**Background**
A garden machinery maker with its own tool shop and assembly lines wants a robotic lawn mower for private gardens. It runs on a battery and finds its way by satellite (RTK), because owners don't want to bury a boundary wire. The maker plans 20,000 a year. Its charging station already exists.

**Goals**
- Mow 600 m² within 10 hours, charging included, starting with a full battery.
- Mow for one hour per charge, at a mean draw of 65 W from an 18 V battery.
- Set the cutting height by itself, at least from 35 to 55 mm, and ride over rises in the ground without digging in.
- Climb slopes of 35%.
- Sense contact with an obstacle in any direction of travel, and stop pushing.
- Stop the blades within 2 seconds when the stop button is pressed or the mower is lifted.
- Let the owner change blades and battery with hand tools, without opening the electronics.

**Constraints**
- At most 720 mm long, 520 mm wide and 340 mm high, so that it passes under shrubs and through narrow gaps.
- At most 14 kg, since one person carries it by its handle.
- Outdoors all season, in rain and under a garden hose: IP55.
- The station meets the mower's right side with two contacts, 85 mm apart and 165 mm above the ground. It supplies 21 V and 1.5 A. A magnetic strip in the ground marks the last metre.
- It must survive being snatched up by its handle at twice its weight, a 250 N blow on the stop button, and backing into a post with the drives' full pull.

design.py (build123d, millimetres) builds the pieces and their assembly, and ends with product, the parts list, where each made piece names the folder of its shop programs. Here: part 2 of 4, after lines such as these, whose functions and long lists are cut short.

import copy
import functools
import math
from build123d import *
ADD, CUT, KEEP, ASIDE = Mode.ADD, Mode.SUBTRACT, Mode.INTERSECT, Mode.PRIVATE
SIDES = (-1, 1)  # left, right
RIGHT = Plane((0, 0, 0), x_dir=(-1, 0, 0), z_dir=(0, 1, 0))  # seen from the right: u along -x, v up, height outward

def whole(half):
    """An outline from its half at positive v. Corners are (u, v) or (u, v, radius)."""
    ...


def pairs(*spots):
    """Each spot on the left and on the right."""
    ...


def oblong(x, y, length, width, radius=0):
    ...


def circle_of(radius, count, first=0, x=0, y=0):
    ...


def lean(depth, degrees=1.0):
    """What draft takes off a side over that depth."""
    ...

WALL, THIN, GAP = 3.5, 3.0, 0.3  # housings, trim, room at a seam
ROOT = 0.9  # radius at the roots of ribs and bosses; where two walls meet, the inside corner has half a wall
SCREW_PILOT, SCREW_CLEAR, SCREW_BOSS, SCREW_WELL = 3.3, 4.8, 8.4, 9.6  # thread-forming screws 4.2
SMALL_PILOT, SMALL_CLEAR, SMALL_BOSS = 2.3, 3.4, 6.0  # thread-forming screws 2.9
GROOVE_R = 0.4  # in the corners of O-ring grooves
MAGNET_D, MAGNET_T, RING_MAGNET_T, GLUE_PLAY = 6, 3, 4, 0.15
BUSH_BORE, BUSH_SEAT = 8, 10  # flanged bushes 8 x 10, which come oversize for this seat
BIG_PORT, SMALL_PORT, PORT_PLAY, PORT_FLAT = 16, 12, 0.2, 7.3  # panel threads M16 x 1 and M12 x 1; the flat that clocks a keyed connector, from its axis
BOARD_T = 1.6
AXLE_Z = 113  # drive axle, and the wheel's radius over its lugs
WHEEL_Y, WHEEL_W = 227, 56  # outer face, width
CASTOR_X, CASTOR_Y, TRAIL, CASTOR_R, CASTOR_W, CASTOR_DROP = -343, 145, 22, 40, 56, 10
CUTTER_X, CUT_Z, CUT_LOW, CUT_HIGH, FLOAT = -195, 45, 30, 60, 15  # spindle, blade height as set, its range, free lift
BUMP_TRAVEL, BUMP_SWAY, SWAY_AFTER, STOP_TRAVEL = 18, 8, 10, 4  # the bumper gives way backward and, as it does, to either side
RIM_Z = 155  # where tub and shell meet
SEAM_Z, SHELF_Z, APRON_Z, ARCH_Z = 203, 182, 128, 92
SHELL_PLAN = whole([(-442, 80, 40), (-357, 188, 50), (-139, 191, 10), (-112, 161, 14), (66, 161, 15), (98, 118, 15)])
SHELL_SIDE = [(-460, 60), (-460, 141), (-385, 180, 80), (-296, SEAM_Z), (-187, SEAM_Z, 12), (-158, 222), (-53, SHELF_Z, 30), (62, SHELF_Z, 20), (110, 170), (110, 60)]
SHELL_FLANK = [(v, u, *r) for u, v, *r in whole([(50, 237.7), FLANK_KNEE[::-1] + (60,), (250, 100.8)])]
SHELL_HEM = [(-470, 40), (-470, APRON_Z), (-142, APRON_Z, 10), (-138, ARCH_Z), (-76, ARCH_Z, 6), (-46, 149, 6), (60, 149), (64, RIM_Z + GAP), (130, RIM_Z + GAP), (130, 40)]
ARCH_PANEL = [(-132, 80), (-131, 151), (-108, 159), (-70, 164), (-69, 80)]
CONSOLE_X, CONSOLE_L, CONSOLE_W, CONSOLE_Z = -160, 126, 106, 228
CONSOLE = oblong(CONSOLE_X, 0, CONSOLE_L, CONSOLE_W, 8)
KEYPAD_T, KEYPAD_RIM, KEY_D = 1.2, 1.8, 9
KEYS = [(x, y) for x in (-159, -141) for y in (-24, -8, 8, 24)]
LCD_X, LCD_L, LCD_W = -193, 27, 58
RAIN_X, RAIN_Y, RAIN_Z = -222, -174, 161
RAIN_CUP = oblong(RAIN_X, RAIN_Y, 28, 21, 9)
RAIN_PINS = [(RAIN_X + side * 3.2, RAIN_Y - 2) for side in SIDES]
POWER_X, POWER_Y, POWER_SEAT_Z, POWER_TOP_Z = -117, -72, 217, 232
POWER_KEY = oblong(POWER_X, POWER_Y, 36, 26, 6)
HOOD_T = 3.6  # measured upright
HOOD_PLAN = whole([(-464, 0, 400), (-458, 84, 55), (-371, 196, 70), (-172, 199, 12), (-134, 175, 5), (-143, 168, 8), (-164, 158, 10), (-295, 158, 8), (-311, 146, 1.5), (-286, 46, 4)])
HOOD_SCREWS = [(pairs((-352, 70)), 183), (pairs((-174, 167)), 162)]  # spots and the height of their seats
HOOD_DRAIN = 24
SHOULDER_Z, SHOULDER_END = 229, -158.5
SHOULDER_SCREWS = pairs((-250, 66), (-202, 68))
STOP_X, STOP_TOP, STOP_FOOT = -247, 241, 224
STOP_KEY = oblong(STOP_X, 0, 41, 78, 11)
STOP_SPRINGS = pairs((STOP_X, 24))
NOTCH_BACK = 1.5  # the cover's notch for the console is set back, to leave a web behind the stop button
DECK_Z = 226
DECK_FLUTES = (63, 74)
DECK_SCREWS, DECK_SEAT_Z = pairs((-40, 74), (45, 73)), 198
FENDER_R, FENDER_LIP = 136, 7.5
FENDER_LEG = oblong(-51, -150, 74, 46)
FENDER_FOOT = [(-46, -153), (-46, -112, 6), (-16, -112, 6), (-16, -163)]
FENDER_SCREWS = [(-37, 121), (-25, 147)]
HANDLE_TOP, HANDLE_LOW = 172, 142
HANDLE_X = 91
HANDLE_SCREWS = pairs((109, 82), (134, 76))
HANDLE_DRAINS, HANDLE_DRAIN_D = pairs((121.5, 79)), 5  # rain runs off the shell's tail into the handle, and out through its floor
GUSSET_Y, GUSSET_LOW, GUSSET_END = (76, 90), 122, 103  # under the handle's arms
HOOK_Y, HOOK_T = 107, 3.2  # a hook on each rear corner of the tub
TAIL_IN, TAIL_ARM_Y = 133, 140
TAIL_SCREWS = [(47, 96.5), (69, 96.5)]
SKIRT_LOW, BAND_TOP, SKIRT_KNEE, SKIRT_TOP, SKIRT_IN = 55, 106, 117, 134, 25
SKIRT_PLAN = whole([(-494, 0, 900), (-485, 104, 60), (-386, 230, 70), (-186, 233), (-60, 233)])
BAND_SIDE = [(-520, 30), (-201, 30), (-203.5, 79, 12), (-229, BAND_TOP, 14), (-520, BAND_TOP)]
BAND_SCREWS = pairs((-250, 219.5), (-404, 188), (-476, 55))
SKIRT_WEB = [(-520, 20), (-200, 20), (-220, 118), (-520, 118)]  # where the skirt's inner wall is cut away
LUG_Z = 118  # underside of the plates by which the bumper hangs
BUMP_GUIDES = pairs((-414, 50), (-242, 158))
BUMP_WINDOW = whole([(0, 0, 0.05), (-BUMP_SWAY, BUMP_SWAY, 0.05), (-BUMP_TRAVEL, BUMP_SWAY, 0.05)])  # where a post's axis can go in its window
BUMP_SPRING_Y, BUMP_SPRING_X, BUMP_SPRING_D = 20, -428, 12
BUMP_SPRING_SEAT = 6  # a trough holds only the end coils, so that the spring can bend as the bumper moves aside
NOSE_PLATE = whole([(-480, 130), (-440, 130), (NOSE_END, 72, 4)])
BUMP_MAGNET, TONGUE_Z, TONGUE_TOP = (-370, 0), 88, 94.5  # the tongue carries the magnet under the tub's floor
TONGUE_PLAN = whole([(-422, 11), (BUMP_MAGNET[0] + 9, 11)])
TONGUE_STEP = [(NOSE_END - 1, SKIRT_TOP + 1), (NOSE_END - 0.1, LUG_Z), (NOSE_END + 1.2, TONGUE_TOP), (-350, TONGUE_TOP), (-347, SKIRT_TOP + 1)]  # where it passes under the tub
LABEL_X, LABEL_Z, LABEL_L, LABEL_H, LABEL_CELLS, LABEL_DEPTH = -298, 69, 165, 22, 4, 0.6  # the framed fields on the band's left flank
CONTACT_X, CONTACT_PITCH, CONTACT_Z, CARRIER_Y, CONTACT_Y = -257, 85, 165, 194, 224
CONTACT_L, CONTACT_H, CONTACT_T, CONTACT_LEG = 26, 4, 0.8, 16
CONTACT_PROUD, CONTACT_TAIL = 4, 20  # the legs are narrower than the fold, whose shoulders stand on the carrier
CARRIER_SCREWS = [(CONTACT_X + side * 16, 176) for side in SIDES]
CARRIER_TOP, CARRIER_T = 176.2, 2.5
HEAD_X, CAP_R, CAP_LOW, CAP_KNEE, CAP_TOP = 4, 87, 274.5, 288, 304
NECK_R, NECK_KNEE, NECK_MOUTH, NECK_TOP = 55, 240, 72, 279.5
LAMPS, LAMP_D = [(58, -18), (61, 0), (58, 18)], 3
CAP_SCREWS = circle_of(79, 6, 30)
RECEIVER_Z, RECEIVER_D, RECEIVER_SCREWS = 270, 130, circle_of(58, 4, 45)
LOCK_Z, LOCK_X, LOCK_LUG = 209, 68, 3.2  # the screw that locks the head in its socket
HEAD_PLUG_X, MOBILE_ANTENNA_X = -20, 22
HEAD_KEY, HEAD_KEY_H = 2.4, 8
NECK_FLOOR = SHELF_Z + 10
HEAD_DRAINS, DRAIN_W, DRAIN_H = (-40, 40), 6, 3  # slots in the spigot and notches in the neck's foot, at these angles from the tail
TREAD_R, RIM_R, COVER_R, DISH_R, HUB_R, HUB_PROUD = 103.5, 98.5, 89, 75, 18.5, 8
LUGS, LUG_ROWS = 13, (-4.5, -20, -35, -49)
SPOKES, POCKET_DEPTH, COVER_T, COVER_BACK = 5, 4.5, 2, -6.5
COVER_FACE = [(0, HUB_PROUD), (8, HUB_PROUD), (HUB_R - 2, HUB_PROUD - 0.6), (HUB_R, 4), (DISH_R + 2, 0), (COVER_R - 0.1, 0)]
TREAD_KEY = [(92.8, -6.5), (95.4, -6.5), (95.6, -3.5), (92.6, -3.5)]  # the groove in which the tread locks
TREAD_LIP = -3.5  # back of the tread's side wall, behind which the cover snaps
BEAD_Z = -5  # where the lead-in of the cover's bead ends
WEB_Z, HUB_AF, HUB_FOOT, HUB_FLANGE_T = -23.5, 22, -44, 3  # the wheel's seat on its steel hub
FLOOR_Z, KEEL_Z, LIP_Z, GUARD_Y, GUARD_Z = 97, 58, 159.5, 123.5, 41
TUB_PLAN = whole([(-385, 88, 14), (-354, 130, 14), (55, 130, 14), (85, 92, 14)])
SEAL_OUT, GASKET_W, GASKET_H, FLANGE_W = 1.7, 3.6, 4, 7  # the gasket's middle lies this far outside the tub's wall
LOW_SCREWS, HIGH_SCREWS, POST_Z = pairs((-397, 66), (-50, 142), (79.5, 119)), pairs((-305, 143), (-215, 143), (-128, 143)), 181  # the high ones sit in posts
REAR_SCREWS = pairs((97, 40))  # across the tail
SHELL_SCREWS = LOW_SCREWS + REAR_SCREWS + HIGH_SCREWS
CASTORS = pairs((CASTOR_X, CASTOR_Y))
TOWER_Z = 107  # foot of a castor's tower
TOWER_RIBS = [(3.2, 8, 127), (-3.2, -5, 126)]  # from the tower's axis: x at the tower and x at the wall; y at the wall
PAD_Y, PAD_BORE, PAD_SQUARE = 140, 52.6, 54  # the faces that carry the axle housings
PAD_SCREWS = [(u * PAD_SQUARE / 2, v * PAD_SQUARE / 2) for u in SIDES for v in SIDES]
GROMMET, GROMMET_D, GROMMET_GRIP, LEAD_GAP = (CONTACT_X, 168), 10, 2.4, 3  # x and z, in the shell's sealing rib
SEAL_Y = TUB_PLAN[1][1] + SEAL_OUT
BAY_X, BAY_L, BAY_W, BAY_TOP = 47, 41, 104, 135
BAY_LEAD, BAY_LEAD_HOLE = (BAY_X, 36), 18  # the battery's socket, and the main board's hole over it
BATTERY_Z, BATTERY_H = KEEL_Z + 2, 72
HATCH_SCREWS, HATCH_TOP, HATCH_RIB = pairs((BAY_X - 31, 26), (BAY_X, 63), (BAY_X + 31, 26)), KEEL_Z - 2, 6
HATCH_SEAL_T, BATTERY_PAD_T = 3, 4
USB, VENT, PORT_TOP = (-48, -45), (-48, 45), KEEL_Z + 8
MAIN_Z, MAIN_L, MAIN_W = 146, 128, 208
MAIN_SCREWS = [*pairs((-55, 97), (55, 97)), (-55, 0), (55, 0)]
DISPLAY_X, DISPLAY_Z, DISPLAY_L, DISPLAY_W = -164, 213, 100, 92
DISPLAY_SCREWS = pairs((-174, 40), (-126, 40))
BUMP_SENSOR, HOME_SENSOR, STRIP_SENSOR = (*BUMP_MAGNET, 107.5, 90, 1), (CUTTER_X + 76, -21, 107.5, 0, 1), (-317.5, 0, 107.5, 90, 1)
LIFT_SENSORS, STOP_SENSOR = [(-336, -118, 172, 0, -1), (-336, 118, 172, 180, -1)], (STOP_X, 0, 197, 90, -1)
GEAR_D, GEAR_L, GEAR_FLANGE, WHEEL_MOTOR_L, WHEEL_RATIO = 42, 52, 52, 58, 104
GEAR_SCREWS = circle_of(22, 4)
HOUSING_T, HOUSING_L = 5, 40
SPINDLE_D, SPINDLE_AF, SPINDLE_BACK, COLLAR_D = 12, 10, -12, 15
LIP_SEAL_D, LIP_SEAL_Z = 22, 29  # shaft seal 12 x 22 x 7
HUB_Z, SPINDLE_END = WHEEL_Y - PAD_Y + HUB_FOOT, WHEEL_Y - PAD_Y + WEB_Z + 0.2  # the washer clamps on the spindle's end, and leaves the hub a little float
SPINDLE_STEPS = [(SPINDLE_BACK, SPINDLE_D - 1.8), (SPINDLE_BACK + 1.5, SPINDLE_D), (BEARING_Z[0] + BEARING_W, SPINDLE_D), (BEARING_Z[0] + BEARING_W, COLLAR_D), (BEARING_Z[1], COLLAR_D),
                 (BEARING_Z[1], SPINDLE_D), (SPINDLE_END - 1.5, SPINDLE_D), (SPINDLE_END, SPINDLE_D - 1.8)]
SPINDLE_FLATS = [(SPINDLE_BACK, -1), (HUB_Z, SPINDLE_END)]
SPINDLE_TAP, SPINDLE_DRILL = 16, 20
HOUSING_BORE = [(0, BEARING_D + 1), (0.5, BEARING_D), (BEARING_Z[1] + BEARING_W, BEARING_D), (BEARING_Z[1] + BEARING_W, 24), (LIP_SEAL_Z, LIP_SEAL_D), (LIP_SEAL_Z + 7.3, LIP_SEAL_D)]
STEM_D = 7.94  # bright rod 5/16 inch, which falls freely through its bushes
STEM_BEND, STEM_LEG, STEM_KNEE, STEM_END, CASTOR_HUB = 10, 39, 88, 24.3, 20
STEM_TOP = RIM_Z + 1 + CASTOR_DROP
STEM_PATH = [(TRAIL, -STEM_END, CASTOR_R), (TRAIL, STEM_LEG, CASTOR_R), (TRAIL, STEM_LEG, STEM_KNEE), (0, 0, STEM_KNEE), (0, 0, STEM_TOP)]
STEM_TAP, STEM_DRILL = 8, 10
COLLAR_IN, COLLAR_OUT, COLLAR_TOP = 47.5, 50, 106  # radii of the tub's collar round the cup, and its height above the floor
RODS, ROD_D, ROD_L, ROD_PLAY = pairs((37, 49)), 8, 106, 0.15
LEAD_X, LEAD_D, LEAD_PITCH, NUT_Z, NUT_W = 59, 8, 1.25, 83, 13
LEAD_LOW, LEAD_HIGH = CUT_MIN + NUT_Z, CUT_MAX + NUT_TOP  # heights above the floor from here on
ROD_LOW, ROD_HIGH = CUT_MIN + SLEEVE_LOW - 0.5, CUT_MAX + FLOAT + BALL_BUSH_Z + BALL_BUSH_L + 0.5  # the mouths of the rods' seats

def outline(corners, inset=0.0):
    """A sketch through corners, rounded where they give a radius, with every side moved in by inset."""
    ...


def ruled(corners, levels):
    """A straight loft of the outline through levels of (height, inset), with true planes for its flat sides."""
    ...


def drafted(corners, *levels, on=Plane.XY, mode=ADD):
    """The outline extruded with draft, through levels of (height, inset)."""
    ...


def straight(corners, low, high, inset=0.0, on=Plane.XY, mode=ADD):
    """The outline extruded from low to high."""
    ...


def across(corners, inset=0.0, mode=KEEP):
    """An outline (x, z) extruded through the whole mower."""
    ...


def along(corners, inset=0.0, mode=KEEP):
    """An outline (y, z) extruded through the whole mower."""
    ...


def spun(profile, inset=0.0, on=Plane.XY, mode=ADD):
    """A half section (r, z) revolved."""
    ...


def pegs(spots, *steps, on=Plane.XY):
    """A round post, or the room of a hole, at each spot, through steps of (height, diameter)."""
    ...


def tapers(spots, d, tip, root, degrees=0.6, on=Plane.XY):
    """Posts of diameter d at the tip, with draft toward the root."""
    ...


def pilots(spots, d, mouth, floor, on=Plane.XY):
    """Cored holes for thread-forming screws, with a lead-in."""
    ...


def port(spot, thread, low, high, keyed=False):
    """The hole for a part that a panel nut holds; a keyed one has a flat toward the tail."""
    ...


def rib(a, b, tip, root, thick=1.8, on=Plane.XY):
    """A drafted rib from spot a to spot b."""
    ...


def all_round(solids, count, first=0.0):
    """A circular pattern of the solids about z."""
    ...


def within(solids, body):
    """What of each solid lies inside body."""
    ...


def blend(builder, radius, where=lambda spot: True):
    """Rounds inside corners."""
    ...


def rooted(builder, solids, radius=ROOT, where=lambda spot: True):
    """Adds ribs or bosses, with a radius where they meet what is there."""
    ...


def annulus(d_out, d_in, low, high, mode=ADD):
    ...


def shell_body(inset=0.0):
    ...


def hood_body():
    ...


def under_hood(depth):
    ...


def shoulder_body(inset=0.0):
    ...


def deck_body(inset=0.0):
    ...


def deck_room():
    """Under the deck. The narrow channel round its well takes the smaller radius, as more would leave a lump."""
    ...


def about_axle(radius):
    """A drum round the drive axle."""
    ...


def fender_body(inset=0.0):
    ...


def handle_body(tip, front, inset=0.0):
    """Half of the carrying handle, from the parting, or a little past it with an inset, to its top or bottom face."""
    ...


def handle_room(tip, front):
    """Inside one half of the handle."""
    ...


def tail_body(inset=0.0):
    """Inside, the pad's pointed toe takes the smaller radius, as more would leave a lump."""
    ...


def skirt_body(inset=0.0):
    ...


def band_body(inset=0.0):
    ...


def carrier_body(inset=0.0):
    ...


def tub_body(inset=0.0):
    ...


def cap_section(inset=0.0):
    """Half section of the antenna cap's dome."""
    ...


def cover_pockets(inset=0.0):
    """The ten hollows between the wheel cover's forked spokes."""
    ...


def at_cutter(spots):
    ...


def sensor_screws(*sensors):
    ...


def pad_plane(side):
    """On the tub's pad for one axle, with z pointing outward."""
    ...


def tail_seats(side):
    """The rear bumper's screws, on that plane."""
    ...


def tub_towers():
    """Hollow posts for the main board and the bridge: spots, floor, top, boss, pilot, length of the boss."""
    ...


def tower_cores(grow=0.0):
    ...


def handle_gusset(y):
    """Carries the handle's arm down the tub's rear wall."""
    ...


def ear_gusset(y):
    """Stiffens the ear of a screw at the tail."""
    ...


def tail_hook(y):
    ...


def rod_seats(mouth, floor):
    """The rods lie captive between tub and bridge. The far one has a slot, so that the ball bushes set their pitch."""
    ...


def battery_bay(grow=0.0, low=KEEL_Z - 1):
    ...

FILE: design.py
@functools.cache
def make_tub():
    """The sealed lower half of the chassis, with the lower half of the handle."""
    flange_z, lead_screw = RIM_Z - WALL, at_cutter([(LEAD_X, 0)])
    with BuildPart() as tub:
        add(tub_body())
        drafted(TUB_PLAN, (flange_z, 0.2 - FLANGE_W), (RIM_Z, -FLANGE_W))
        blend(tub, WALL / 2)
        rooted(tub, [rib((-250, side * GUARD_Y), (-98, side * GUARD_Y), GUARD_Z, FLOOR_Z + 1, 2.4) for side in SIDES])  # guards beside the blades
        drafted(TUB_PLAN, (RIM_Z, 0.7 - FLANGE_W), (LIP_Z, 0.9 - FLANGE_W))
        add(gasket_ring((RIM_Z, 4.8), (LIP_Z + 1, 5.2)), mode=CUT)  # the gasket's channel
        blend(tub, 0.6, lambda spot: spot.Z > RIM_Z - 0.1)
        add(pegs(SHELL_SCREWS, (flange_z, 16), (RIM_Z, 16.3)) + pegs(CASTORS, (flange_z, 22), (RIM_Z, 22.3)))  # ears
        (front_x, front_y), (rear_x, rear_y) = BUMP_GUIDES[1], BUMP_GUIDES[3]
        for side in SIDES:  # brackets for the bumper's posts
            drafted(oblong(front_x + 13, side * front_y, 40, 28, 5), (flange_z, 0), (RIM_Z, -0.15))
            drafted(oblong(rear_x, side * (rear_y - 8), 24, 34, 5), (flange_z, 0), (RIM_Z, -0.15))
        add(handle_body(HANDLE_LOW, HANDLE_X))
        add(handle_room(HANDLE_LOW, HANDLE_X), mode=CUT)
        add(pegs(HANDLE_SCREWS, (HANDLE_LOW + 1, 13.4), (RIM_Z, 13)))
        add(pegs(HANDLE_SCREWS, (HANDLE_LOW - 1, 9), (flange_z, 8.6), (flange_z, SCREW_CLEAR), (RIM_Z + 1, SCREW_CLEAR)), mode=CUT)
        add(pegs(HANDLE_DRAINS, (HANDLE_LOW - 1, HANDLE_DRAIN_D), (HANDLE_LOW + THIN + 1, HANDLE_DRAIN_D)), mode=CUT)
        rooted(tub, tapers(CASTORS, 16, TOWER_Z, flange_z + 1) + tapers(BUMP_GUIDES, SCREW_BOSS, LUG_Z - 0.2, flange_z + 1, 0.5), THIN / 2)
        rooted(tub, [boss for side in SIDES for boss in tapers([(0, 0)], 60.6, 0, -13, on=pad_plane(side))], WALL / 2)
        rooted(tub, [boss for side in SIDES for boss in tapers(PAD_SCREWS + tail_seats(side)[:1], SCREW_BOSS, 0, -13, on=pad_plane(side))])
        seat_z = LUG_Z + WALL + 0.2
        rooted(tub, [handle_gusset(side * y) for y in GUSSET_Y for side in SIDES], where=lambda spot: spot.Z < HANDLE_LOW)
        rooted(tub, [tail_hook(side * HOOK_Y) for side in SIDES], where=lambda spot: spot.Z < flange_z + 0.1)
        rooted(tub, [ear_gusset(side * REAR_SCREWS[1][1] + dy) for dy in (-6, 6) for side in SIDES], where=lambda spot: spot.Z < flange_z - 0.1)
        rooted(tub, [rib((BUMP_SPRING_X + 9, side * BUMP_SPRING_Y), (-383, side * BUMP_SPRING_Y), seat_z + BUMP_SPRING_D + 0.6, RIM_Z, 2.2) for side in SIDES],
               where=lambda spot: spot.Z < flange_z + 0.1)  # these keep the springs in their troughs
        rooted(tub, [rib((x, side * y), (wall_x, side * wall_y), seat_z, flange_z + 1) for x, y, wall_x, wall_y in ((front_x, front_y, -383, front_y), (rear_x, rear_y, rear_x, 128)) for side in SIDES])  # stays of the bumper's posts
        rooted(tub, [rib((x - dx, side * y - dy), (x + dx, side * y + dy), seat_z, flange_z + 1) for x, y, dx, dy in ((front_x, front_y, 0, 12), (rear_x, rear_y, 10, 0)) for side in SIDES])
        rooted(tub, [rib((CASTOR_X + dx, side * (CASTOR_Y - 4)), (CASTOR_X + spread, side * y), TOWER_Z + 3, flange_z + 1, 2.2) for dx, spread, y in TOWER_RIBS for side in SIDES])
        add([rib((-391, side * BUMP_SPRING_Y + dy), (-383, side * BUMP_SPRING_Y + dy), seat_z + 0.5, flange_z + 1) for dy in (-7.3, 7.3) for side in SIDES])  # these seat a spring's end
        pedestal = [(*tail_seats(side), pad_plane(side)) for side in SIDES]  # for the rear bumper
        rooted(tub, [tapers([far], SCREW_BOSS, 0, -36, on=pad)[0] for _, far, pad in pedestal])
        rooted(tub, [rib(near, far, -0.5, -35, 2.2, pad) for near, far, pad in pedestal], where=lambda spot: abs(spot.Y) < PAD_Y - 0.6)
        add([rib((u, v - 11), (u, v + 11), -1, -34, 2, pad) for _, (u, v), pad in pedestal])
        add(tub_body(WALL), mode=CUT)
        for side in SIDES:
            add(pegs([(0, 0)], (1, 57), (-1.5, 57), (-1.5, PAD_BORE + 0.3), (-16, PAD_BORE), on=pad_plane(side)), mode=CUT)
            near, far = tail_seats(side)
            add(pilots(PAD_SCREWS + [near], SCREW_PILOT, 0, -12, pad_plane(side)) + pilots([far], SCREW_PILOT, 0, -28, pad_plane(side)), mode=CUT)
        add(pegs(HIGH_SCREWS, (RIM_Z, 14.4), (POST_Z, 13.6)))
        add(pegs(LOW_SCREWS + REAR_SCREWS, (flange_z - 1, SCREW_CLEAR), (RIM_Z + 1, SCREW_CLEAR))
            + pegs(HIGH_SCREWS, (flange_z - 1, SCREW_WELL), (POST_Z - WALL, 8.8), (POST_Z - WALL, SCREW_CLEAR), (POST_Z + 1, SCREW_CLEAR)), mode=CUT)
        add(pegs(CASTORS, (TOWER_Z - 1, BUSH_SEAT), (TOWER_Z + 9.5, BUSH_SEAT), (TOWER_Z + 10, 9.4), (RIM_Z - 24, 9), (RIM_Z - 10, 9.4), (RIM_Z - 9.5, BUSH_SEAT), (RIM_Z + 1, BUSH_SEAT)), mode=CUT)  # seats of the flanged bushes
        add(pegs(BUMP_GUIDES, (LUG_Z - 1, SCREW_PILOT + 0.15), (LUG_Z + 16, SCREW_PILOT - 0.2), (RIM_Z + 1, 4.4)), mode=CUT)

        # Front floor: the cutter's collar, guides and sensors
        inside, floor_sensors = FLOOR_Z + WALL - 1, (BUMP_SENSOR, HOME_SENSOR, STRIP_SENSOR)
        rooted(tub, pegs(at_cutter([(0, 0)]), (inside, 2 * COLLAR_OUT + 0.1), (COLLAR_TOP - 0.6, 2 * COLLAR_OUT), (COLLAR_TOP, 2 * COLLAR_OUT - 1))
               + tapers(at_cutter(RODS), 14, ROD_LOW, inside) + tapers(lead_screw, 11, LEAD_LOW, inside) + [boss for sensor in floor_sensors for boss in tapers(sensor_screws(sensor), SMALL_BOSS, sensor[2], inside)])
        add(pegs(at_cutter([(0, 0)]), (FLOOR_Z - 0.1, 2 * COLLAR_IN + 2), (FLOOR_Z + 1, 2 * COLLAR_IN + 0.3), (COLLAR_TOP + 1, 2 * COLLAR_IN)), mode=CUT)
        add([Pos(CUTTER_X, 0) * seat for seat in rod_seats(ROD_LOW, FLOOR_Z + WALL)]
            + pegs(lead_screw, (FLOOR_Z + WALL, 5.2), (LEAD_LOW - 0.4, 5.2), (LEAD_LOW + 0.1, 5.9)), mode=CUT)
        add([hole for sensor in floor_sensors for hole in pilots(sensor_screws(sensor), SMALL_PILOT, sensor[2], FLOOR_Z + 2)], mode=CUT)
        rooted(tub, [*(rib((x, -128), (x, 128), FLOOR_Z + 11, inside) for x in (-335, -300, -265)), *(rib((-335, y), (-265, y), FLOOR_Z + 10, inside) for y in (-45, 45))],
               where=lambda spot: spot.Z < FLOOR_Z + 10 - 0.1 or abs(spot.Y) > 100)
        rooted(tub, [rib((x - 8, side * 110), (x + 8, side * 110), FLOOR_Z + 30, inside) for x in (-282, -205, -125) for side in SIDES])  # fences that keep the leads along the walls

        # Rear floor: battery bay, saddles under the gearmotors, posts for the board
        inside = KEEL_Z + WALL - 1
        towers = [tower for spots, floor, top, d, _, boss in tub_towers() for tower in pegs(spots, (floor + 2, 14 + 2 * lean(top - floor)), (top - boss, 14), (top - boss, d + 0.3), (top, d))]
        rooted(tub, [battery_bay(WALL, inside), *towers], WALL / 2, lambda spot: spot.Z < FLOOR_Z + WALL + 0.1)
        saddle = pegs([(0, AXLE_Z)], (-100, GEAR_D + 0.8), (100, GEAR_D + 0.8), on=Plane.XZ)[0]
        rooted(tub, [*tapers(MAIN_SCREWS[-1:], SMALL_BOSS, MAIN_Z, BAY_TOP + 1), *tapers([USB], BIG_PORT + 6, PORT_TOP, inside), *tapers([VENT], SMALL_PORT + 6, PORT_TOP, inside),
                     *(rib((-18, y), (18, y), AXLE_Z - 13, inside, 2) - saddle for y in (-92, -48, 48, 92))])
        add(tapers(HATCH_SCREWS, SCREW_BOSS, KEEL_Z + 15, inside))
        add([hole for spots, _, top, _, pilot, boss in tub_towers() for hole in pilots(spots, pilot, top, top - boss)], mode=CUT)
        add([battery_bay(), *tower_cores(), *pilots(MAIN_SCREWS[-1:], SMALL_PILOT, MAIN_Z, BAY_TOP + 2), *pilots(HATCH_SCREWS, SCREW_PILOT, KEEL_Z, KEEL_Z + 12.5),
             port(USB, BIG_PORT, KEEL_Z, PORT_TOP), port(VENT, SMALL_PORT, KEEL_Z, PORT_TOP)], mode=CUT)
        add(port(BAY_LEAD, BIG_PORT, BAY_TOP, BAY_TOP + WALL, True), mode=CUT)
    return tub.part


def gasket_ring(*levels):
    """A band along the seal line, through levels of (height, width)."""
    with BuildPart() as ring:
        drafted(TUB_PLAN, *((z, -SEAL_OUT - width / 2) for z, width in levels))
        drafted(TUB_PLAN, *((z, -SEAL_OUT + width / 2) for z, width in levels), mode=CUT)
    return ring.part


def make_main_gasket():
    """Drawn free; the shell's rib squeezes it by a quarter."""
    return gasket_ring((RIM_Z, GASKET_W - 1.6), (RIM_Z + 0.8, GASKET_W), (RIM_Z + GASKET_H - 0.8, GASKET_W), (RIM_Z + GASKET_H, GASKET_W - 1.2))


def hood_wells(grow=0.0):
    """Sunk seats in the shell for the hood's bosses. The front ones run out on the slope of the roof, and drain there."""
    (front, front_z), (rear, rear_z) = HOOD_SCREWS
    return [*(ruled(oblong(x - HOOD_DRAIN / 2, y, SCREW_WELL + HOOD_DRAIN, SCREW_WELL, 4.5), ((front_z - grow, -grow), (215, -grow - lean(215 - front_z)))) for x, y in front),
            *pegs(rear, (rear_z - grow, SCREW_WELL + 2 * grow), (215, SCREW_WELL + 2 * grow + 2 * lean(215 - rear_z)))]


def lead_way(side, reach=200):
    """The way of the charging or the rain leads: through the apron, behind a cover, and through the sealing rib."""
    return pegs([(-GROMMET[0], GROMMET[1])], (side * (SEAL_Y - 2), GROMMET_D), (side * (SEAL_Y + 2), GROMMET_D), (side * 180, GROMMET_D + 1), (side * reach, GROMMET_D + 1), on=RIGHT)[0]


def lock_hole(reach=4):
    """For the screw that locks the head."""
    return pegs([(0, LOCK_Z)], (LOCK_X - 1, SCREW_CLEAR - 0.3), (LOCK_X + reach, SCREW_CLEAR - 0.3), on=Plane.YZ)[0]


def head_drains(*levels):
    """They let water out from round the head's socket, toward the slope of the tail."""
    return [Rot(0, 0, angle) * ruled(oblong(NECK_R - 3, 0, 14, DRAIN_W), levels) for angle in HEAD_DRAINS]


def pedestals(inset=0.0):
    """Raised seats on the shell for the deck's bosses and for the power switch."""
    return tapers(DECK_SCREWS, 15 - 2 * inset, DECK_SEAT_Z - inset, SHELF_Z - 6, 1) + tapers([(POWER_X, POWER_Y)], 26 - 2 * inset, POWER_SEAT_Z - inset, 196, 1)


@functools.cache
def make_upper_shell():
    """The lid of the chassis, whose apron hangs down round the tub."""
    skin, under_console = shell_body(WALL - 1), CONSOLE_Z - WALL + 1
    with BuildPart() as shell:
        add(shell_body())
        with BuildPart(mode=ASIDE) as panels:  # a slightly proud panel in each wheel arch
            drafted(SHELL_PLAN, (70, -0.7 - lean(22)), (170, -0.7 + lean(78)))
            across(ARCH_PANEL)
            along(SHELL_FLANK, 0.7)
        add(panels.part)
        rooted(shell, within(pedestals(), straight(oblong(0, 0, 300, 300), 170, 230, mode=ASIDE)), WALL / 2)
        drafted(CONSOLE, (CONSOLE_Z, 0), (CONSOLE_Z + KEYPAD_T, 0.1))
        straight(CONSOLE, CONSOLE_Z, CONSOLE_Z + 2, KEYPAD_RIM, mode=CUT)
        add(tapers([(STOP_X, 0)], 15, SEAM_Z + 11, SEAM_Z - 1) + tapers(STOP_SPRINGS, 13, SEAM_Z + 5, SEAM_Z - 1))
        add(tapers([(STOP_X, 0)], 11, SEAM_Z, SEAM_Z + 12) + tapers(STOP_SPRINGS, 9.6, SEAM_Z, SEAM_Z + 6), mode=CUT)
        rooted(shell, [tapers([(HEAD_X, 0)], 102.2, SHELF_Z + 9, SHELF_Z - 1, 1)[0] - tapers([(HEAD_X, 0)], 97, SHELF_Z - 2, SHELF_Z + 10, 1)[0]])  # the head's spigot
        add([Pos(HEAD_X, 0) * slot for slot in head_drains((SHELF_Z, ROOT / 2), (SHELF_Z + ROOT / 2, 0), (SHELF_Z + 10, -lean(10)))], mode=CUT)
        add(tapers(CARRIER_SCREWS, SMALL_BOSS, CARRIER_TOP - CARRIER_T, 150) + tapers(sensor_screws(STOP_SENSOR), SMALL_BOSS, SEAM_Z + 5, SEAM_Z - 1))
        lug_x = LOCK_X + LOCK_LUG / 2
        rooted(shell, [rib((lug_x, -9.5), (lug_x, 9.5), LOCK_Z + 7, SHELF_Z - 4, THIN), *(rib((lug_x, y), (lug_x + 13, y), LOCK_Z - 4, SHELF_Z - 7, 2.2) for y in (-7.2, 7.2))],
               where=lambda spot: spot.Z < SHELF_Z + 0.1)  # the lock's lug
        add(rib((HEAD_X + 50, 0), (lug_x, 0), SHELF_Z + HEAD_KEY_H, SHELF_Z - 3, HEAD_KEY))  # the key that clocks the head
        add(lock_hole(), mode=CUT)
        add(shell_body(WALL), mode=CUT)
        add(pedestals(WALL), mode=CUT)
        across(SHELL_HEM, mode=CUT)
        add([boss - shell_body(WALL - 0.5) for boss in within(tapers(REAR_SCREWS, SCREW_BOSS + 0.4, SHELF_Z, RIM_Z, 1), across(SHELL_SIDE, 0.3, ASIDE))])

        rooted(shell, within([gasket_ring((RIM_Z + GASKET_H - 1, 2.2), (230, 2.2 + 2 * lean(72, 0.55)))], skin))  # the sealing rib
        rooted(shell, within([rib((STOP_X + side * 15, -SEAL_Y), (STOP_X + side * 15, SEAL_Y), SEAM_Z - 14, SEAM_Z) for side in SIDES], skin), 0.6,
               lambda spot: spot.Z > SEAM_Z - 13.9)  # these take a blow on the stop button
        rooted(shell, within(hood_wells(WALL), shell_body(0.6)), where=lambda spot: abs(spot.Y) < SEAL_Y)
        add(hood_wells(), mode=CUT)
        bosses = [(LOW_SCREWS, SCREW_BOSS, SCREW_PILOT, RIM_Z), (HIGH_SCREWS, SCREW_BOSS, SCREW_PILOT, POST_Z),
                  (DISPLAY_SCREWS, SMALL_BOSS, SMALL_PILOT, DISPLAY_Z + BOARD_T), (sensor_screws(*LIFT_SENSORS), SMALL_BOSS, SMALL_PILOT, LIFT_SENSORS[0][2])]
        add(tapers(sensor_screws(STOP_SENSOR), SMALL_BOSS, STOP_SENSOR[2], SEAM_Z - 1))
        fender_screws = pairs(*FENDER_SCREWS)
        rooted(shell, within([boss for spots, d, _, z in bosses for boss in tapers(spots, d, z, under_console, 0.5)], skin) + tapers(fender_screws, SCREW_BOSS, SHELF_Z - 13.5, SHELF_Z - 1))
        add(within([hole for spots, _, pilot, z in bosses for hole in pilots(spots, pilot, z, min(z + 11.5 * pilot, under_console))], shell_body(WALL - 0.5)), mode=CUT)
        add(tapers(RAIN_PINS, 5, RAIN_Z - 7, RAIN_Z - 1))
        add([*pilots(fender_screws, SCREW_PILOT, SHELF_Z, SHELF_Z - 11), *pilots(CARRIER_SCREWS, SMALL_PILOT, CARRIER_TOP - CARRIER_T, 161),
             *pilots(sensor_screws(STOP_SENSOR), SMALL_PILOT, STOP_SENSOR[2], SEAM_Z + 3),
             *pegs(SHOULDER_SCREWS + DECK_SCREWS, (185, SCREW_CLEAR), (210, SCREW_CLEAR)), *(hole for spots, z in HOOD_SCREWS for hole in pegs(spots, (z - 4, SCREW_CLEAR), (z + 1, SCREW_CLEAR))),
             *pegs(KEYS, (CONSOLE_Z - 4, KEY_D), (CONSOLE_Z + 1, KEY_D + 0.2)), *pegs(RAIN_PINS, (RAIN_Z - 8, 2.5 + GLUE_PLAY), (RAIN_Z + 1, 2.5 + GLUE_PLAY)),
             port((POWER_X, POWER_Y), SMALL_PORT, POWER_SEAT_Z - WALL, POWER_SEAT_Z), port((HEAD_X + HEAD_PLUG_X, 0), BIG_PORT, SHELF_Z - WALL, SHELF_Z, True),
             *pilots(REAR_SCREWS, SCREW_PILOT, RIM_Z, RIM_Z + 14), *(lead_way(side) for side in SIDES)], mode=CUT)
        drafted(oblong(LCD_X, 0, LCD_L, LCD_W, 2), (CONSOLE_Z - 4, 0), (CONSOLE_Z + 1, -0.2), mode=CUT)
    return shell.part


def battery_hatch_outline():
    return oblong(BAY_X, 0, 77, 141, 20)


def make_battery_hatch():
    """A rim and ribs keep it flat between its six screws."""
    top, under = HATCH_TOP, HATCH_TOP - WALL
    with BuildPart() as hatch:
        drafted(battery_hatch_outline(), (under - HATCH_RIB, 0.2), (top, 0))
        drafted(battery_hatch_outline(), (under - HATCH_RIB - 1, 2.3), (under, 2.5), mode=CUT)
        add([*(rib((BAY_X - 37, y), (BAY_X + 37, y), under - HATCH_RIB + 0.5, under + 1, 2) for y in (-46, -34, -18, 0, 18, 34, 46)), rib((BAY_X, -46), (BAY_X, 46), under - HATCH_RIB + 1, under + 1, 2)])
        add(tapers(HATCH_SCREWS, SCREW_BOSS, KEEL_Z, top - 1))
        add([rib((BAY_X + dx, -44), (BAY_X + dx, 44), BATTERY_Z, top - 1) for dx in (-16, 16)])  # the battery stands on these
        add(pegs(HATCH_SCREWS, (top - 4, SCREW_CLEAR), (KEEL_Z + 1, SCREW_CLEAR)), mode=CUT)
    return hatch.part


def hatch_seal_outlines():
    return oblong(BAY_X, 0, BAY_L + 12, BAY_W + 12, 11), oblong(BAY_X, 0, BAY_L + 4, BAY_W + 4, 7)


def make_hatch_seal():
    """Foam, drawn free; the hatch squeezes it from 3 to 2."""
    with BuildPart() as seal:
        for corners, mode in zip(hatch_seal_outlines(), (ADD, CUT)):
            straight(corners, 0, HATCH_SEAL_T, mode=mode)
    return seal.part


def battery_pad_outline():
    return oblong(0, 0, 24, 36, 4)


def make_battery_pad():
    """Foam, drawn free; the battery squeezes it from 4 to 3."""
    with BuildPart() as pad:
        straight(battery_pad_outline(), 0, BATTERY_PAD_T)
    return pad.part

# ---------------------------------------------------------------- Covers

def hood_prism():
    return drafted(HOOD_PLAN, (130, -lean(70, 1.5)), (220, lean(20, 1.5)), mode=ASIDE)


def rain_collar(grow=0.0):
    """The hood's sleeve round the rain sensor, whose lower edge slopes with the flank."""
    with BuildPart() as collar:
        drafted(RAIN_CUP, (145, -grow), (200, -grow - lean(55)))
        split(bisect_by=Plane((RAIN_X, RAIN_Y, 166), z_dir=(0, -1, 1)), keep=Keep.TOP)
    return collar.part


def hood_fittings():
    """What stands under the hood: the rain sensor's sleeve, and screw bosses with their pilots."""
    with BuildPart() as fittings:
        add([rain_collar(1.8), *(boss for spots, z in HOOD_SCREWS for boss in tapers(spots, SCREW_BOSS, z, 215, 0.5))])
        add([hole for spots, z in HOOD_SCREWS for hole in pilots(spots, SCREW_PILOT, z, z + 27)], mode=CUT)
    return fittings.part.solids()


@functools.cache
def make_hood():
    with BuildPart() as hood:
        add(hood_body())
        add(hood_prism(), mode=KEEP)
        add(under_hood(HOOD_T), mode=CUT)
        add(within(hood_fittings(), under_hood(HOOD_T / 2)))
        drafted(RAIN_CUP, (140, lean(5)), (205, -lean(60)), mode=CUT)
    return hood.part


def console_notch(back=0.0):
    return Pos(back, 0) * drafted(CONSOLE, (190, -0.1), (240, -0.1 - lean(50, 3)), mode=ASIDE)


@functools.cache
def make_shoulder_cover():
    with BuildPart() as cover:
        add(shoulder_body())
        add(shoulder_body(THIN), mode=CUT)
        across(SHELL_SIDE, -GAP, CUT)
        rooted(cover, within(tapers(SHOULDER_SCREWS, SCREW_BOSS, SEAM_Z, SHOULDER_Z), shoulder_body(1)))
        add(pilots(SHOULDER_SCREWS, SCREW_PILOT, SEAM_Z, SHOULDER_Z - 4), mode=CUT)
        add(console_notch(NOTCH_BACK), mode=CUT)
        drafted(STOP_KEY, (SHOULDER_Z - 8, -0.4), (SHOULDER_Z + 1, -0.6), mode=CUT)
    return cover.part


def lock_notch():
    """The way to the head's lock screw."""
    return drafted(oblong(88, 0, 16, 16), (LOCK_Z - 5.5, 0), (DECK_Z, -1.2), mode=ASIDE)


@functools.cache
def make_rear_deck():
    with BuildPart() as deck:
        add(deck_body())
        flutes = [straight(oblong(16, side * y, 176, 4.5), 199, 230, mode=ASIDE) - Pos(0, 0, -1.2) * deck_body() for y in DECK_FLUTES for side in SIDES]
        add(flutes, mode=CUT)
        add(deck_room(), mode=CUT)
        across(SHELL_SIDE, -GAP, CUT)
        rooted(deck, within(tapers(DECK_SCREWS, SCREW_BOSS, DECK_SEAT_Z, DECK_Z), deck_body(2)))
        add(within(pilots(DECK_SCREWS, SCREW_PILOT, DECK_SEAT_Z, DECK_Z), deck_body(WALL + 0.2)), mode=CUT)
        add(console_notch(), mode=CUT)
        drafted(POWER_KEY, (DECK_Z - 4, 0), (DECK_Z + 1, -0.1), mode=CUT)
        drafted(POWER_KEY, (SEAM_Z, -1.6 - lean(DECK_Z - WALL - SEAM_Z)), (DECK_Z - WALL, -1.6), mode=CUT)  # the seat of the key's flange
        add(lock_notch(), mode=CUT)
    return deck.part


def fender_leg_zone():
    return drafted(FENDER_LEG, (160, 2.7), (260, -2.7), mode=ASIDE)


@functools.cache
def make_left_fender():
    with BuildPart() as fender:
        add(fender_body())
        add(fender_body(THIN), mode=CUT)
        add(about_axle(FENDER_R - FENDER_LIP) - fender_leg_zone(), mode=CUT)
        across(SHELL_SIDE, -GAP, CUT)
        rooted(fender, [drafted(FENDER_FOOT, (SHELF_Z, 0), (SHELF_Z + WALL, 0.1), mode=ASIDE)], THIN / 2, lambda spot: spot.Z > SHELF_Z + WALL - 0.1 and spot.Y > -159)
        add(pegs([(x, -y) for x, y in FENDER_SCREWS], (SHELF_Z - 1, SCREW_CLEAR), (SHELF_Z + 4, SCREW_CLEAR)), mode=CUT)
    return fender.part


def mirrored(part):
    with BuildPart() as other:
        add(mirror(part, Plane.XZ, mode=ASIDE))
    return other.part


def make_right_fender():
    return mirrored(make_left_fender())


def make_handle_cover():
    front = SHELL_PLAN[5][0]
    with BuildPart() as cover:
        add(handle_body(HANDLE_TOP, front))
        add(handle_room(HANDLE_TOP, front), mode=CUT)
        rooted(cover, tapers(HANDLE_SCREWS, SCREW_BOSS, RIM_Z, HANDLE_TOP - 1))
        add(pilots(HANDLE_SCREWS, SCREW_PILOT, RIM_Z, HANDLE_TOP - THIN), mode=CUT)
        add([annulus(8.6, 7.4, HANDLE_TOP - 0.4, HANDLE_TOP + 1, ASIDE).moved(Pos(*spot)) for spot in HANDLE_SCREWS[:2]], mode=CUT)  # ring marks over the front screws
    return cover.part


@functools.cache
def make_left_rear_bumper():
    with BuildPart() as bumper:
        add(tail_body())
        add(tail_body(WALL), mode=CUT)
        add([rib((x, 78.8), (x, 114.2), TAIL_IN + 1, TAIL_ARM_Y + 1, 2, Plane.XZ) for x in (84, 106)])
        add(pegs(TAIL_SCREWS, (TAIL_ARM_Y - 1, SCREW_CLEAR), (TAIL_ARM_Y + 4, SCREW_CLEAR), on=Plane.XZ), mode=CUT)
    return bumper.part


def make_right_rear_bumper():
    return mirrored(make_left_rear_bumper())


def skirt_inner_cut():
    """Where the skirt has no inner wall."""
    with BuildPart() as room:
        straight(SKIRT_PLAN, 20, 140, 12)
        across(SKIRT_WEB)
    return room.part


def tongue_room():
    """The channel in the magnet's tongue, open at the top and at its end."""
    (front, half), (end, _) = TONGUE_PLAN[:2]
    return drafted(whole([(front, half), (end + 10, half)]), (TONGUE_Z, THIN), (LUG_Z + WALL + 1, THIN - lean(38)), mode=ASIDE)


@functools.cache
def make_skirt_frame():
    """The floating bumper's upper part. It lies on the washers of four posts. The springs press the V of each front window against its post, which centres it;
    a push on the nose, a corner or a flank moves it back and aside, and takes the magnet away from its sensor."""
    top = LUG_Z + WALL
    with BuildPart() as ledge:
        drafted(SKIRT_PLAN, (LUG_Z, SKIRT_IN - 1), (top, SKIRT_IN - 1))
        drafted(SKIRT_PLAN, (LUG_Z - 1, SKIRT_IN + 9), (top + 1, SKIRT_IN + 8.8), mode=CUT)
        straight(oblong(-372, 0, 300, 500), LUG_Z, top, mode=KEEP)
        add(drafted(NOSE_PLATE, (LUG_Z, 0), (top, 0.1), mode=ASIDE) & straight(SKIRT_PLAN, LUG_Z - 1, top + 1, SKIRT_IN + 3, mode=ASIDE))
        for x, y in BUMP_GUIDES[2:]:
            drafted(oblong(x - BUMP_TRAVEL / 2, math.copysign(172, y), 56, 66, 4), (LUG_Z, 0), (top, 0.1))
            add([rib((x - BUMP_TRAVEL / 2 + dx, math.copysign(144, y)), (x - BUMP_TRAVEL / 2 + dx, math.copysign(209, y)), top + 5, top - 1, 2) for dx in (-24, 24)])
    with BuildPart() as tongue:
        drafted(TONGUE_PLAN, (TONGUE_Z - WALL, 0), (LUG_Z + 1, -lean(34)))
        across(TONGUE_STEP, mode=CUT)
        add(tapers([BUMP_MAGNET], SMALL_BOSS, TONGUE_Z - 8.5, TONGUE_Z - 1))
    with BuildPart() as skirt:
        add(skirt_body())
        add(skirt_body(WALL), mode=CUT)
        across(BAND_SIDE, -GAP, CUT)
        straight(oblong(-200, 0, 300, 600), 20, SKIRT_LOW, mode=CUT)
        add(skirt_inner_cut(), mode=CUT)
        add([ledge.part, tongue.part])
        add(tongue_room(), mode=CUT)
        add(within(tapers(BAND_SCREWS, SCREW_BOSS, BAND_TOP, SKIRT_TOP), skirt_body(1.5)))
        add(within(pilots(BAND_SCREWS, SCREW_PILOT, BAND_TOP, SKIRT_TOP), skirt_body(WALL - 0.5)), mode=CUT)
        for y in (-BUMP_SPRING_Y, BUMP_SPRING_Y):  # troughs for the springs
            add([*(rib((-466, y + dy), (BUMP_SPRING_X + BUMP_SPRING_SEAT, y + dy), top + 5.5, top - 1) for dy in (-7.3, 7.3)), rib((BUMP_SPRING_X - 1.3, y - 7.5), (BUMP_SPRING_X - 1.3, y + 7.5), top + 11, top - 1, 2.4)])
        add([rib((-463, y), (-440, y), top + 5, top - 1) for y in (-BUMP_GUIDES[1][1], BUMP_GUIDES[1][1])])
        add(pilots([BUMP_MAGNET], SMALL_PILOT, TONGUE_Z, TONGUE_Z - 6.5), mode=CUT)
        for (x, y), spare in zip(BUMP_GUIDES, (0.03, 0.03, 0.6, 0.6)):  # the front windows are the bumper's stops
            straight([(x + u, y + v, r) for u, v, r in BUMP_WINDOW], LUG_Z - 1, top + 1, -SCREW_BOSS / 2 - spare, mode=CUT)
    return skirt.part


def band_wells(grow=0.0):
    return pegs(BAND_SCREWS, (SKIRT_LOW - 1, 10 + 2 * grow), (BAND_TOP - WALL + grow, 8.8 + 2 * grow))


def label_frames():
    """The shallow frames round the fields of the warning signs."""
    pitch = (LABEL_L - 2) / LABEL_CELLS
    with BuildPart() as frames:
        straight(oblong(LABEL_X, LABEL_Z, LABEL_L, LABEL_H, 3), 210, 240, on=Plane.XZ)
        for k in range(LABEL_CELLS):
            straight(oblong(LABEL_X + pitch * (k - (LABEL_CELLS - 1) / 2), LABEL_Z, pitch - 2, LABEL_H - 4, 2), 205, 245, on=Plane.XZ, mode=CUT)
        drafted(SKIRT_PLAN, (SKIRT_LOW, LABEL_DEPTH + 0.2), (BAND_TOP + 6, LABEL_DEPTH - 0.4), mode=CUT)
    return frames.part


@functools.cache
def make_bumper_band():
    with BuildPart() as band:
        add(band_body())
        add(band_body(THIN), mode=CUT)
        across(BAND_SIDE)
        drafted(SKIRT_PLAN, (40, 19.5), (80, 18.8), mode=CUT)
        add(within(pegs(BAND_SCREWS, (SKIRT_LOW, 14), (BAND_TOP, 12.8)), band_body(0.8)))
        add(band_wells() + pegs(BAND_SCREWS, (BAND_TOP - 4, SCREW_CLEAR), (BAND_TOP + 1, SCREW_CLEAR)), mode=CUT)
        add(label_frames(), mode=CUT)
    return band.part


def contact_slots():
    return [oblong(-CONTACT_X + side * CONTACT_PITCH / 2, CONTACT_Z, CONTACT_TAIL + 2 * GLUE_PLAY, CONTACT_H + 2 * GLUE_PLAY) for side in SIDES]


def make_contact_carrier():
    face = CONTACT_Y - CONTACT_PROUD
    with BuildPart() as carrier:
        add(carrier_body())
        add(carrier_body(CARRIER_T), mode=CUT)
        along(SHELL_FLANK, -GAP, CUT)
        for slot in contact_slots():
            drafted(slot, (face - 5, 0), (face - 0.4, 0), (face + 0.1, -0.4), on=RIGHT, mode=CUT)
        add(pegs(CARRIER_SCREWS, (CARRIER_TOP - 4, SMALL_CLEAR), (CARRIER_TOP + 2, SMALL_CLEAR)), mode=CUT)
    return carrier.part


def make_charging_contact():
    """A folded strip; the fold, which meets the station, is the top."""
    outside = [(-CONTACT_H / 2, -CONTACT_LEG - 2), (CONTACT_H / 2, -CONTACT_LEG - 2), (CONTACT_H / 2, 0, 2 * CONTACT_T - 0.01), (-CONTACT_H / 2, 0, 2 * CONTACT_T - 0.01)]
    with BuildPart() as contact:
        straight(outside, -CONTACT_L / 2, CONTACT_L / 2, on=Plane.YZ)
        straight(outside, -CONTACT_L, CONTACT_L, CONTACT_T, Plane.YZ, CUT)
        split(bisect_by=Plane.XY.offset(-CONTACT_LEG), keep=Keep.TOP)
        for side in SIDES:
            straight(oblong(side * (CONTACT_TAIL + CONTACT_L) / 2, 0, CONTACT_L, 2 * CONTACT_H), -CONTACT_LEG - 1, -CONTACT_PROUD, mode=CUT)
    return contact.part


def stop_body(inset=0.0):
    return drafted(STOP_KEY, (STOP_FOOT - inset, inset), (STOP_TOP - 4 - 0.4 * inset, inset + 0.4), (STOP_TOP - inset, 0.5 * inset + 3.5), mode=ASIDE)


def make_stop_button():
    """Two Hall sensors read its magnet through the shell's roof."""
    stem_z, roof = SEAM_Z + STOP_TRAVEL, STOP_TOP - THIN
    with BuildPart() as button:
        add(stop_body())
        drafted(oblong(STOP_X, 0, 16, 84, 2), (STOP_FOOT, 0), (SHOULDER_Z - THIN, 0.1))  # lugs that keep it under the cover
        add(stop_body(THIN), mode=CUT)
        add(tapers([(STOP_X, 0)], 10.2, stem_z, roof + 1, 0.5) + tapers(STOP_SPRINGS, 13, roof - 6, roof + 1))
        add(pegs([(STOP_X, 0)], (stem_z - 1, MAGNET_D + GLUE_PLAY), (stem_z + MAGNET_T, MAGNET_D + GLUE_PLAY), (stem_z + MAGNET_T, 5), (roof, 4.4)) + tapers(STOP_SPRINGS, 9.6, roof, roof - 7), mode=CUT)
    return button.part


def make_power_key():
    """A soft cap over the power switch."""
    foot, under_deck = DECK_Z - WALL - 1.5, DECK_Z - WALL
    with BuildPart() as key:
        drafted(POWER_KEY, (foot, -1.6), (under_deck, -1.5))
        drafted(POWER_KEY, (under_deck, 0.1), (POWER_TOP_Z - 1.5, 0.3), (POWER_TOP_Z, 1.6))
        drafted(POWER_KEY, (foot - 1, 1.8), (POWER_TOP_Z - 2, 2.2), mode=CUT)
        add(tapers([(POWER_X, POWER_Y)], 4, POWER_SEAT_Z + 5, POWER_TOP_Z - 1, 1))
    return key.part


def window_outline():
    return oblong(LCD_X, 0, LCD_L + 7, LCD_W + 7, 3)


def make_keypad():
    """Eight keys, whose plungers reach the switches on the display board."""
    top = CONSOLE_Z + KEYPAD_T
    with BuildPart() as keypad:
        straight(CONSOLE, CONSOLE_Z, top, KEYPAD_RIM + 0.2)
        add(pegs(KEYS, (top - 0.5, KEY_D), (top, KEY_D), (top + 0.6, KEY_D - 1.6)) + tapers(KEYS, 4, DISPLAY_Z + BOARD_T + 5.3, CONSOLE_Z + 0.5, 1))
        straight(window_outline(), CONSOLE_Z - 1, top + 1, -0.1, mode=CUT)
        border = oblong(-172, 0, 84, 84, 6)  # a fine bead round keys and window
        add(straight(border, top - 0.2, top + 0.3, mode=ASIDE) - straight(border, top - 1, top + 1, 1.2, mode=ASIDE))
    return keypad.part


def make_display_window():
    with BuildPart() as window:
        straight(window_outline(), CONSOLE_Z, CONSOLE_Z + KEYPAD_T)
    return window.part


# ---------------------------------------------------------------- Antenna head, about its own axis

def make_antenna_cap():
    with BuildPart() as cap:
        with BuildSketch(Plane.XZ):
            add(Plane.XZ.to_local_coords(cap_section()))
            add(Plane.XZ.to_local_coords(cap_section(THIN)), mode=CUT)
            add(outline([(NECK_MOUTH - 0.9, NECK_TOP + 1.5), (NECK_MOUTH + 0.9, NECK_TOP + 1.5), (NECK_MOUTH + 1.1, CAP_KNEE + 3.5), (NECK_MOUTH - 1.1, CAP_KNEE + 3.5)]))  # presses the O-ring
        revolve(axis=Axis.Z)
        add(within([*tapers(CAP_SCREWS, SMALL_BOSS, NECK_TOP, CAP_TOP), *tapers(LAMPS, LAMP_D + 3, NECK_TOP + 6, CAP_TOP)], revolve(cap_section(1), Axis.Z, mode=ASIDE)))
        add(pilots(CAP_SCREWS, SMALL_PILOT, NECK_TOP, NECK_TOP + 8.5) + pegs(LAMPS, (NECK_TOP, LAMP_D + GLUE_PLAY), (CAP_TOP, LAMP_D + GLUE_PLAY)), mode=CUT)
    return cap.part


def neck_room(grow=0.0):
    """The inside of the neck, above its floor."""
    r = NECK_R - THIN + grow
    return spun([(0, NECK_FLOOR + WALL - grow), (r - 0.7, NECK_FLOOR + WALL - grow, THIN / 2 + grow), (r, NECK_KNEE + 0.5), (r + NECK_MOUTH - NECK_R - 0.4, NECK_TOP - THIN), (r + NECK_MOUTH - NECK_R - 0.3, NECK_TOP + 4),
                 (0, NECK_TOP + 4)], mode=ASIDE)


def make_antenna_neck():
    lock = Plane((LOCK_X - HEAD_X, 0, LOCK_Z), z_dir=(1, 0, 0))
    with BuildPart() as neck:
        spun([(0, NECK_FLOOR), (51.3, NECK_FLOOR, THIN / 2), (51.5, SHELF_Z + ROOT), (51.5 + ROOT, SHELF_Z), (NECK_R - 0.9, SHELF_Z), (NECK_R, NECK_KNEE), (NECK_MOUTH, NECK_TOP - THIN, THIN / 2),
              (CAP_R - THIN - 0.7, NECK_TOP - THIN), (CAP_R - THIN - 0.6, NECK_TOP), (NECK_MOUTH + 2.9, NECK_TOP, ROOT), (NECK_MOUTH + 2.8, NECK_TOP + 2), (NECK_MOUTH + 1.4, NECK_TOP + 2),
              (NECK_MOUTH + 1.35, NECK_TOP, GROOVE_R), (NECK_MOUTH - 1.35, NECK_TOP, GROOVE_R), (NECK_MOUTH - 1.4, NECK_TOP + 2), (0, NECK_TOP + 2)])
        add(tapers([(0, 0)], SCREW_BOSS, 0, -11, on=lock))
        add(neck_room(), mode=CUT)
        add(within(tapers(RECEIVER_SCREWS, SMALL_BOSS, RECEIVER_Z, NECK_KNEE), neck_room(1)))
        add([*within(pilots(RECEIVER_SCREWS, SMALL_PILOT, RECEIVER_Z, NECK_KNEE + 6), neck_room(0.4)), *pilots([(0, 0)], SCREW_PILOT, 0, -10.7, lock), *pegs(CAP_SCREWS, (NECK_TOP - 4, SMALL_CLEAR), (NECK_TOP + 1, SMALL_CLEAR)),
             port((HEAD_PLUG_X, 0), BIG_PORT, NECK_FLOOR, NECK_FLOOR + WALL, True)], mode=CUT)
        drafted(oblong(NECK_R - 2, 0, 8, HEAD_KEY + 0.5), (SHELF_Z - 0.1, -1), (SHELF_Z + 2, -0.1), (SHELF_Z + HEAD_KEY_H + 0.5, 0), mode=CUT)  # for the shell's key
        add(head_drains((SHELF_Z - 1, -0.2), (SHELF_Z + DRAIN_H, 0)), mode=CUT)
    return neck.part


# ---------------------------------------------------------------- Drive wheel and its axle

def hexagon(across_flats, radius=0.0):
    return [(*spot, radius) for spot in circle_of(across_flats / math.sqrt(3), 6)]


def flatted(d, across_flats, low, high, mode=ADD):
    """A round with two flats."""
    with BuildSketch(Plane.XY.offset(low)) as section:
        Circle(d / 2)
        Rectangle(across_flats, 2 * d, mode=KEEP)
    return extrude(section.sketch, high - low, mode=mode)


def wheel_room(grow=0.0):
    """The hollow on the wheel's inner side."""
    return [(15.5 - grow, -WHEEL_W - 1), (16.2 - grow, WEB_Z - WALL + grow), (80, COVER_BACK - WALL + grow), (93, COVER_BACK - WALL + grow), (RIM_R - WALL - 0.7 + grow, COVER_BACK - WALL - 1 + grow), (RIM_R - WALL + grow, -WHEEL_W - 1)]


@functools.cache
def make_wheel_body():
    hub_back = HUB_FOOT + HUB_FLANGE_T
    with BuildPart() as wheel:
        spun([(0, hub_back), (15.9, hub_back), (20, -WHEEL_W), (RIM_R, -WHEEL_W), (RIM_R - 0.6, TREAD_LIP), (COVER_R + 1.5, TREAD_LIP), (COVER_R + 1.4, COVER_BACK), (80, COVER_BACK), (17, WEB_Z), (0, WEB_Z)])
        spun(wheel_room(), mode=CUT)
        spun(TREAD_KEY, mode=CUT)
        with BuildPart(mode=ASIDE) as ribs:
            add(all_round([rib((14.5, 0), (RIM_R - 2, 0), -WHEEL_W, 0, 1.6)], 12, 15))
            spun([(10, hub_back), (40, hub_back), (RIM_R, -WHEEL_W + 4), (RIM_R, COVER_BACK - 1.5), (80, COVER_BACK - 1.5), (16, WEB_Z - 1.5), (10, WEB_Z - 1.5)], mode=KEEP)
        add(ribs.part)
        drafted(hexagon(HUB_AF + 0.3, 1.2), (hub_back - 1, -0.1), (WEB_Z + 1, 0.1), mode=CUT)
    return wheel.part


@functools.cache
def make_tread():
    """Moulded over the wheel: four staggered rows of lugs, the outer one flush with the side."""
    with BuildPart() as tread:
        spun([(RIM_R, -WHEEL_W), (TREAD_R - 1.5, -WHEEL_W), (TREAD_R, -WHEEL_W + 2), (TREAD_R, 0), (COVER_R + 0.3, 0), (COVER_R + 0.3, TREAD_LIP), TREAD_KEY[3], *TREAD_KEY[:3], (RIM_R - 0.6, TREAD_LIP)])
        for row, z in enumerate(LUG_ROWS):
            tip = oblong(0, z + 1, 12, 9) if row == 0 else oblong(0, z, 9, 5, 2)
            lug = drafted(tip, (TREAD_R - 1.5, -3 if row == 0 else -3.2), (AXLE_Z, 0), on=RIGHT, mode=ASIDE)
            add(all_round([lug], LUGS, row % 2 * 180 / LUGS))
        split(bisect_by=Plane.XY, keep=Keep.BOTTOM)
    return tread.part


def cover_room(inset):
    """Behind the wheel cover's face."""
    with BuildPart() as room:
        spun([(0, HUB_PROUD - inset), (HUB_R - 1.5 - inset / 2, HUB_PROUD - 0.3 - inset), (HUB_R + 0.5 - inset, 4 - inset), (DISH_R + 2, -inset), (COVER_R - inset, -inset), (COVER_R - inset + 0.2, COVER_BACK - 1),
              (0, COVER_BACK - 1)])
        add(cover_pockets(inset), mode=CUT)
    return room.part


@functools.cache
def make_wheel_cover():
    with BuildPart() as cover:
        spun([*COVER_FACE, (COVER_R, TREAD_LIP), (COVER_R + 1, TREAD_LIP), (COVER_R + 1.05, BEAD_Z), (COVER_R + 0.2, COVER_BACK), (0, COVER_BACK)])  # the bead snaps behind the tread
        add(cover_pockets(), mode=CUT)
        add(cover_room(COVER_T), mode=CUT)
    return cover.part


def make_wheel_hub():
    """Takes the torque from the spindle's flats into the wheel's hexagon."""
    with BuildPart() as hub:
        add(pegs([(0, 0)], (HUB_FOOT, 30), (HUB_FOOT + HUB_FLANGE_T, 30)))
        straight(hexagon(HUB_AF, 1.5), HUB_FOOT + HUB_FLANGE_T, WEB_Z)
        flatted(SPINDLE_D + 0.1, SPINDLE_AF + 0.1, HUB_FOOT, WEB_Z, CUT)
    return hub.part


def make_wheel_spindle():
    with BuildPart() as spindle:
        add(pegs([(0, 0)], *SPINDLE_STEPS))
        for low, high in SPINDLE_FLATS:
            for side in SIDES:
                straight(oblong(side * (SPINDLE_AF / 2 + 2), 0, 4, SPINDLE_D), low, high, mode=CUT)
        add(pegs([(0, 0)], (SPINDLE_END - SPINDLE_DRILL, 5), (SPINDLE_END - SPINDLE_TAP, 5), (SPINDLE_END - SPINDLE_TAP, 6), (SPINDLE_END, 6)), mode=CUT)  # M6
    return spindle.part


def housing_blank(face=0.0):
    """The axle housing's outside, with its cored screw holes; face is the stock left for turning."""
    with BuildPart() as housing:
        drafted(oblong(0, 0, PAD_SQUARE + 12, PAD_SQUARE + 12, 6), (-face, -lean(face, 2)), (HOUSING_T, lean(HOUSING_T, 2)))
        add(pegs([(0, 0)], (HOUSING_T - 1, 35.6), (LIP_SEAL_Z + 2, 34.4), (LIP_SEAL_Z + 5, 29), (HOUSING_L, 28.6)))
        gusset = rib((15, 0), (32, 0), 28, HOUSING_T - 1, 2.4).split(Plane((32, 0, HOUSING_T + 1), z_dir=(1, 0, 0.7)), Keep.BOTTOM)
        add(all_round([gusset], 4, 45))
        add(pegs(PAD_SCREWS + GEAR_SCREWS, (-1, SCREW_CLEAR), (HOUSING_T + 0.1, SCREW_CLEAR - 0.2)), mode=CUT)
        add(pegs([(0, 0)], (LIP_SEAL_Z, 15.3), (HOUSING_L + 1, 14.8)), mode=CUT)
    return housing.part


def make_axle_housing():
    """Carries both bearings and the lip seal in one bore, and the gearmotor on its face."""
    with BuildPart() as housing:
        add(housing_blank())
        add(pegs([(0, 0)], *HOUSING_BORE), mode=CUT)
    return housing.part


# ---------------------------------------------------------------- Castor


def make_castor_stem():
    with BuildPart() as stem:
        with BuildLine():
            FilletPolyline(*STEM_PATH, radius=STEM_BEND)
        with BuildSketch(Plane(STEM_PATH[0], z_dir=(0, 1, 0))):
            Circle(STEM_D / 2)
        sweep()
        add(pegs([(0, 0)], (STEM_TOP - STEM_DRILL, 3.3), (STEM_TOP - STEM_TAP, 3.3), (STEM_TOP - STEM_TAP, 4), (STEM_TOP, 4)), mode=CUT)  # M4
    return stem.part


def castor_section(inset=0.0):
    return [(0, -inset), (CASTOR_R - inset, -inset), (CASTOR_R - 0.25 - inset, 7, 40), (CASTOR_R - 3.6 - inset, CASTOR_W / 2 - inset, 13 - inset), (0, CASTOR_W / 2 - inset)]
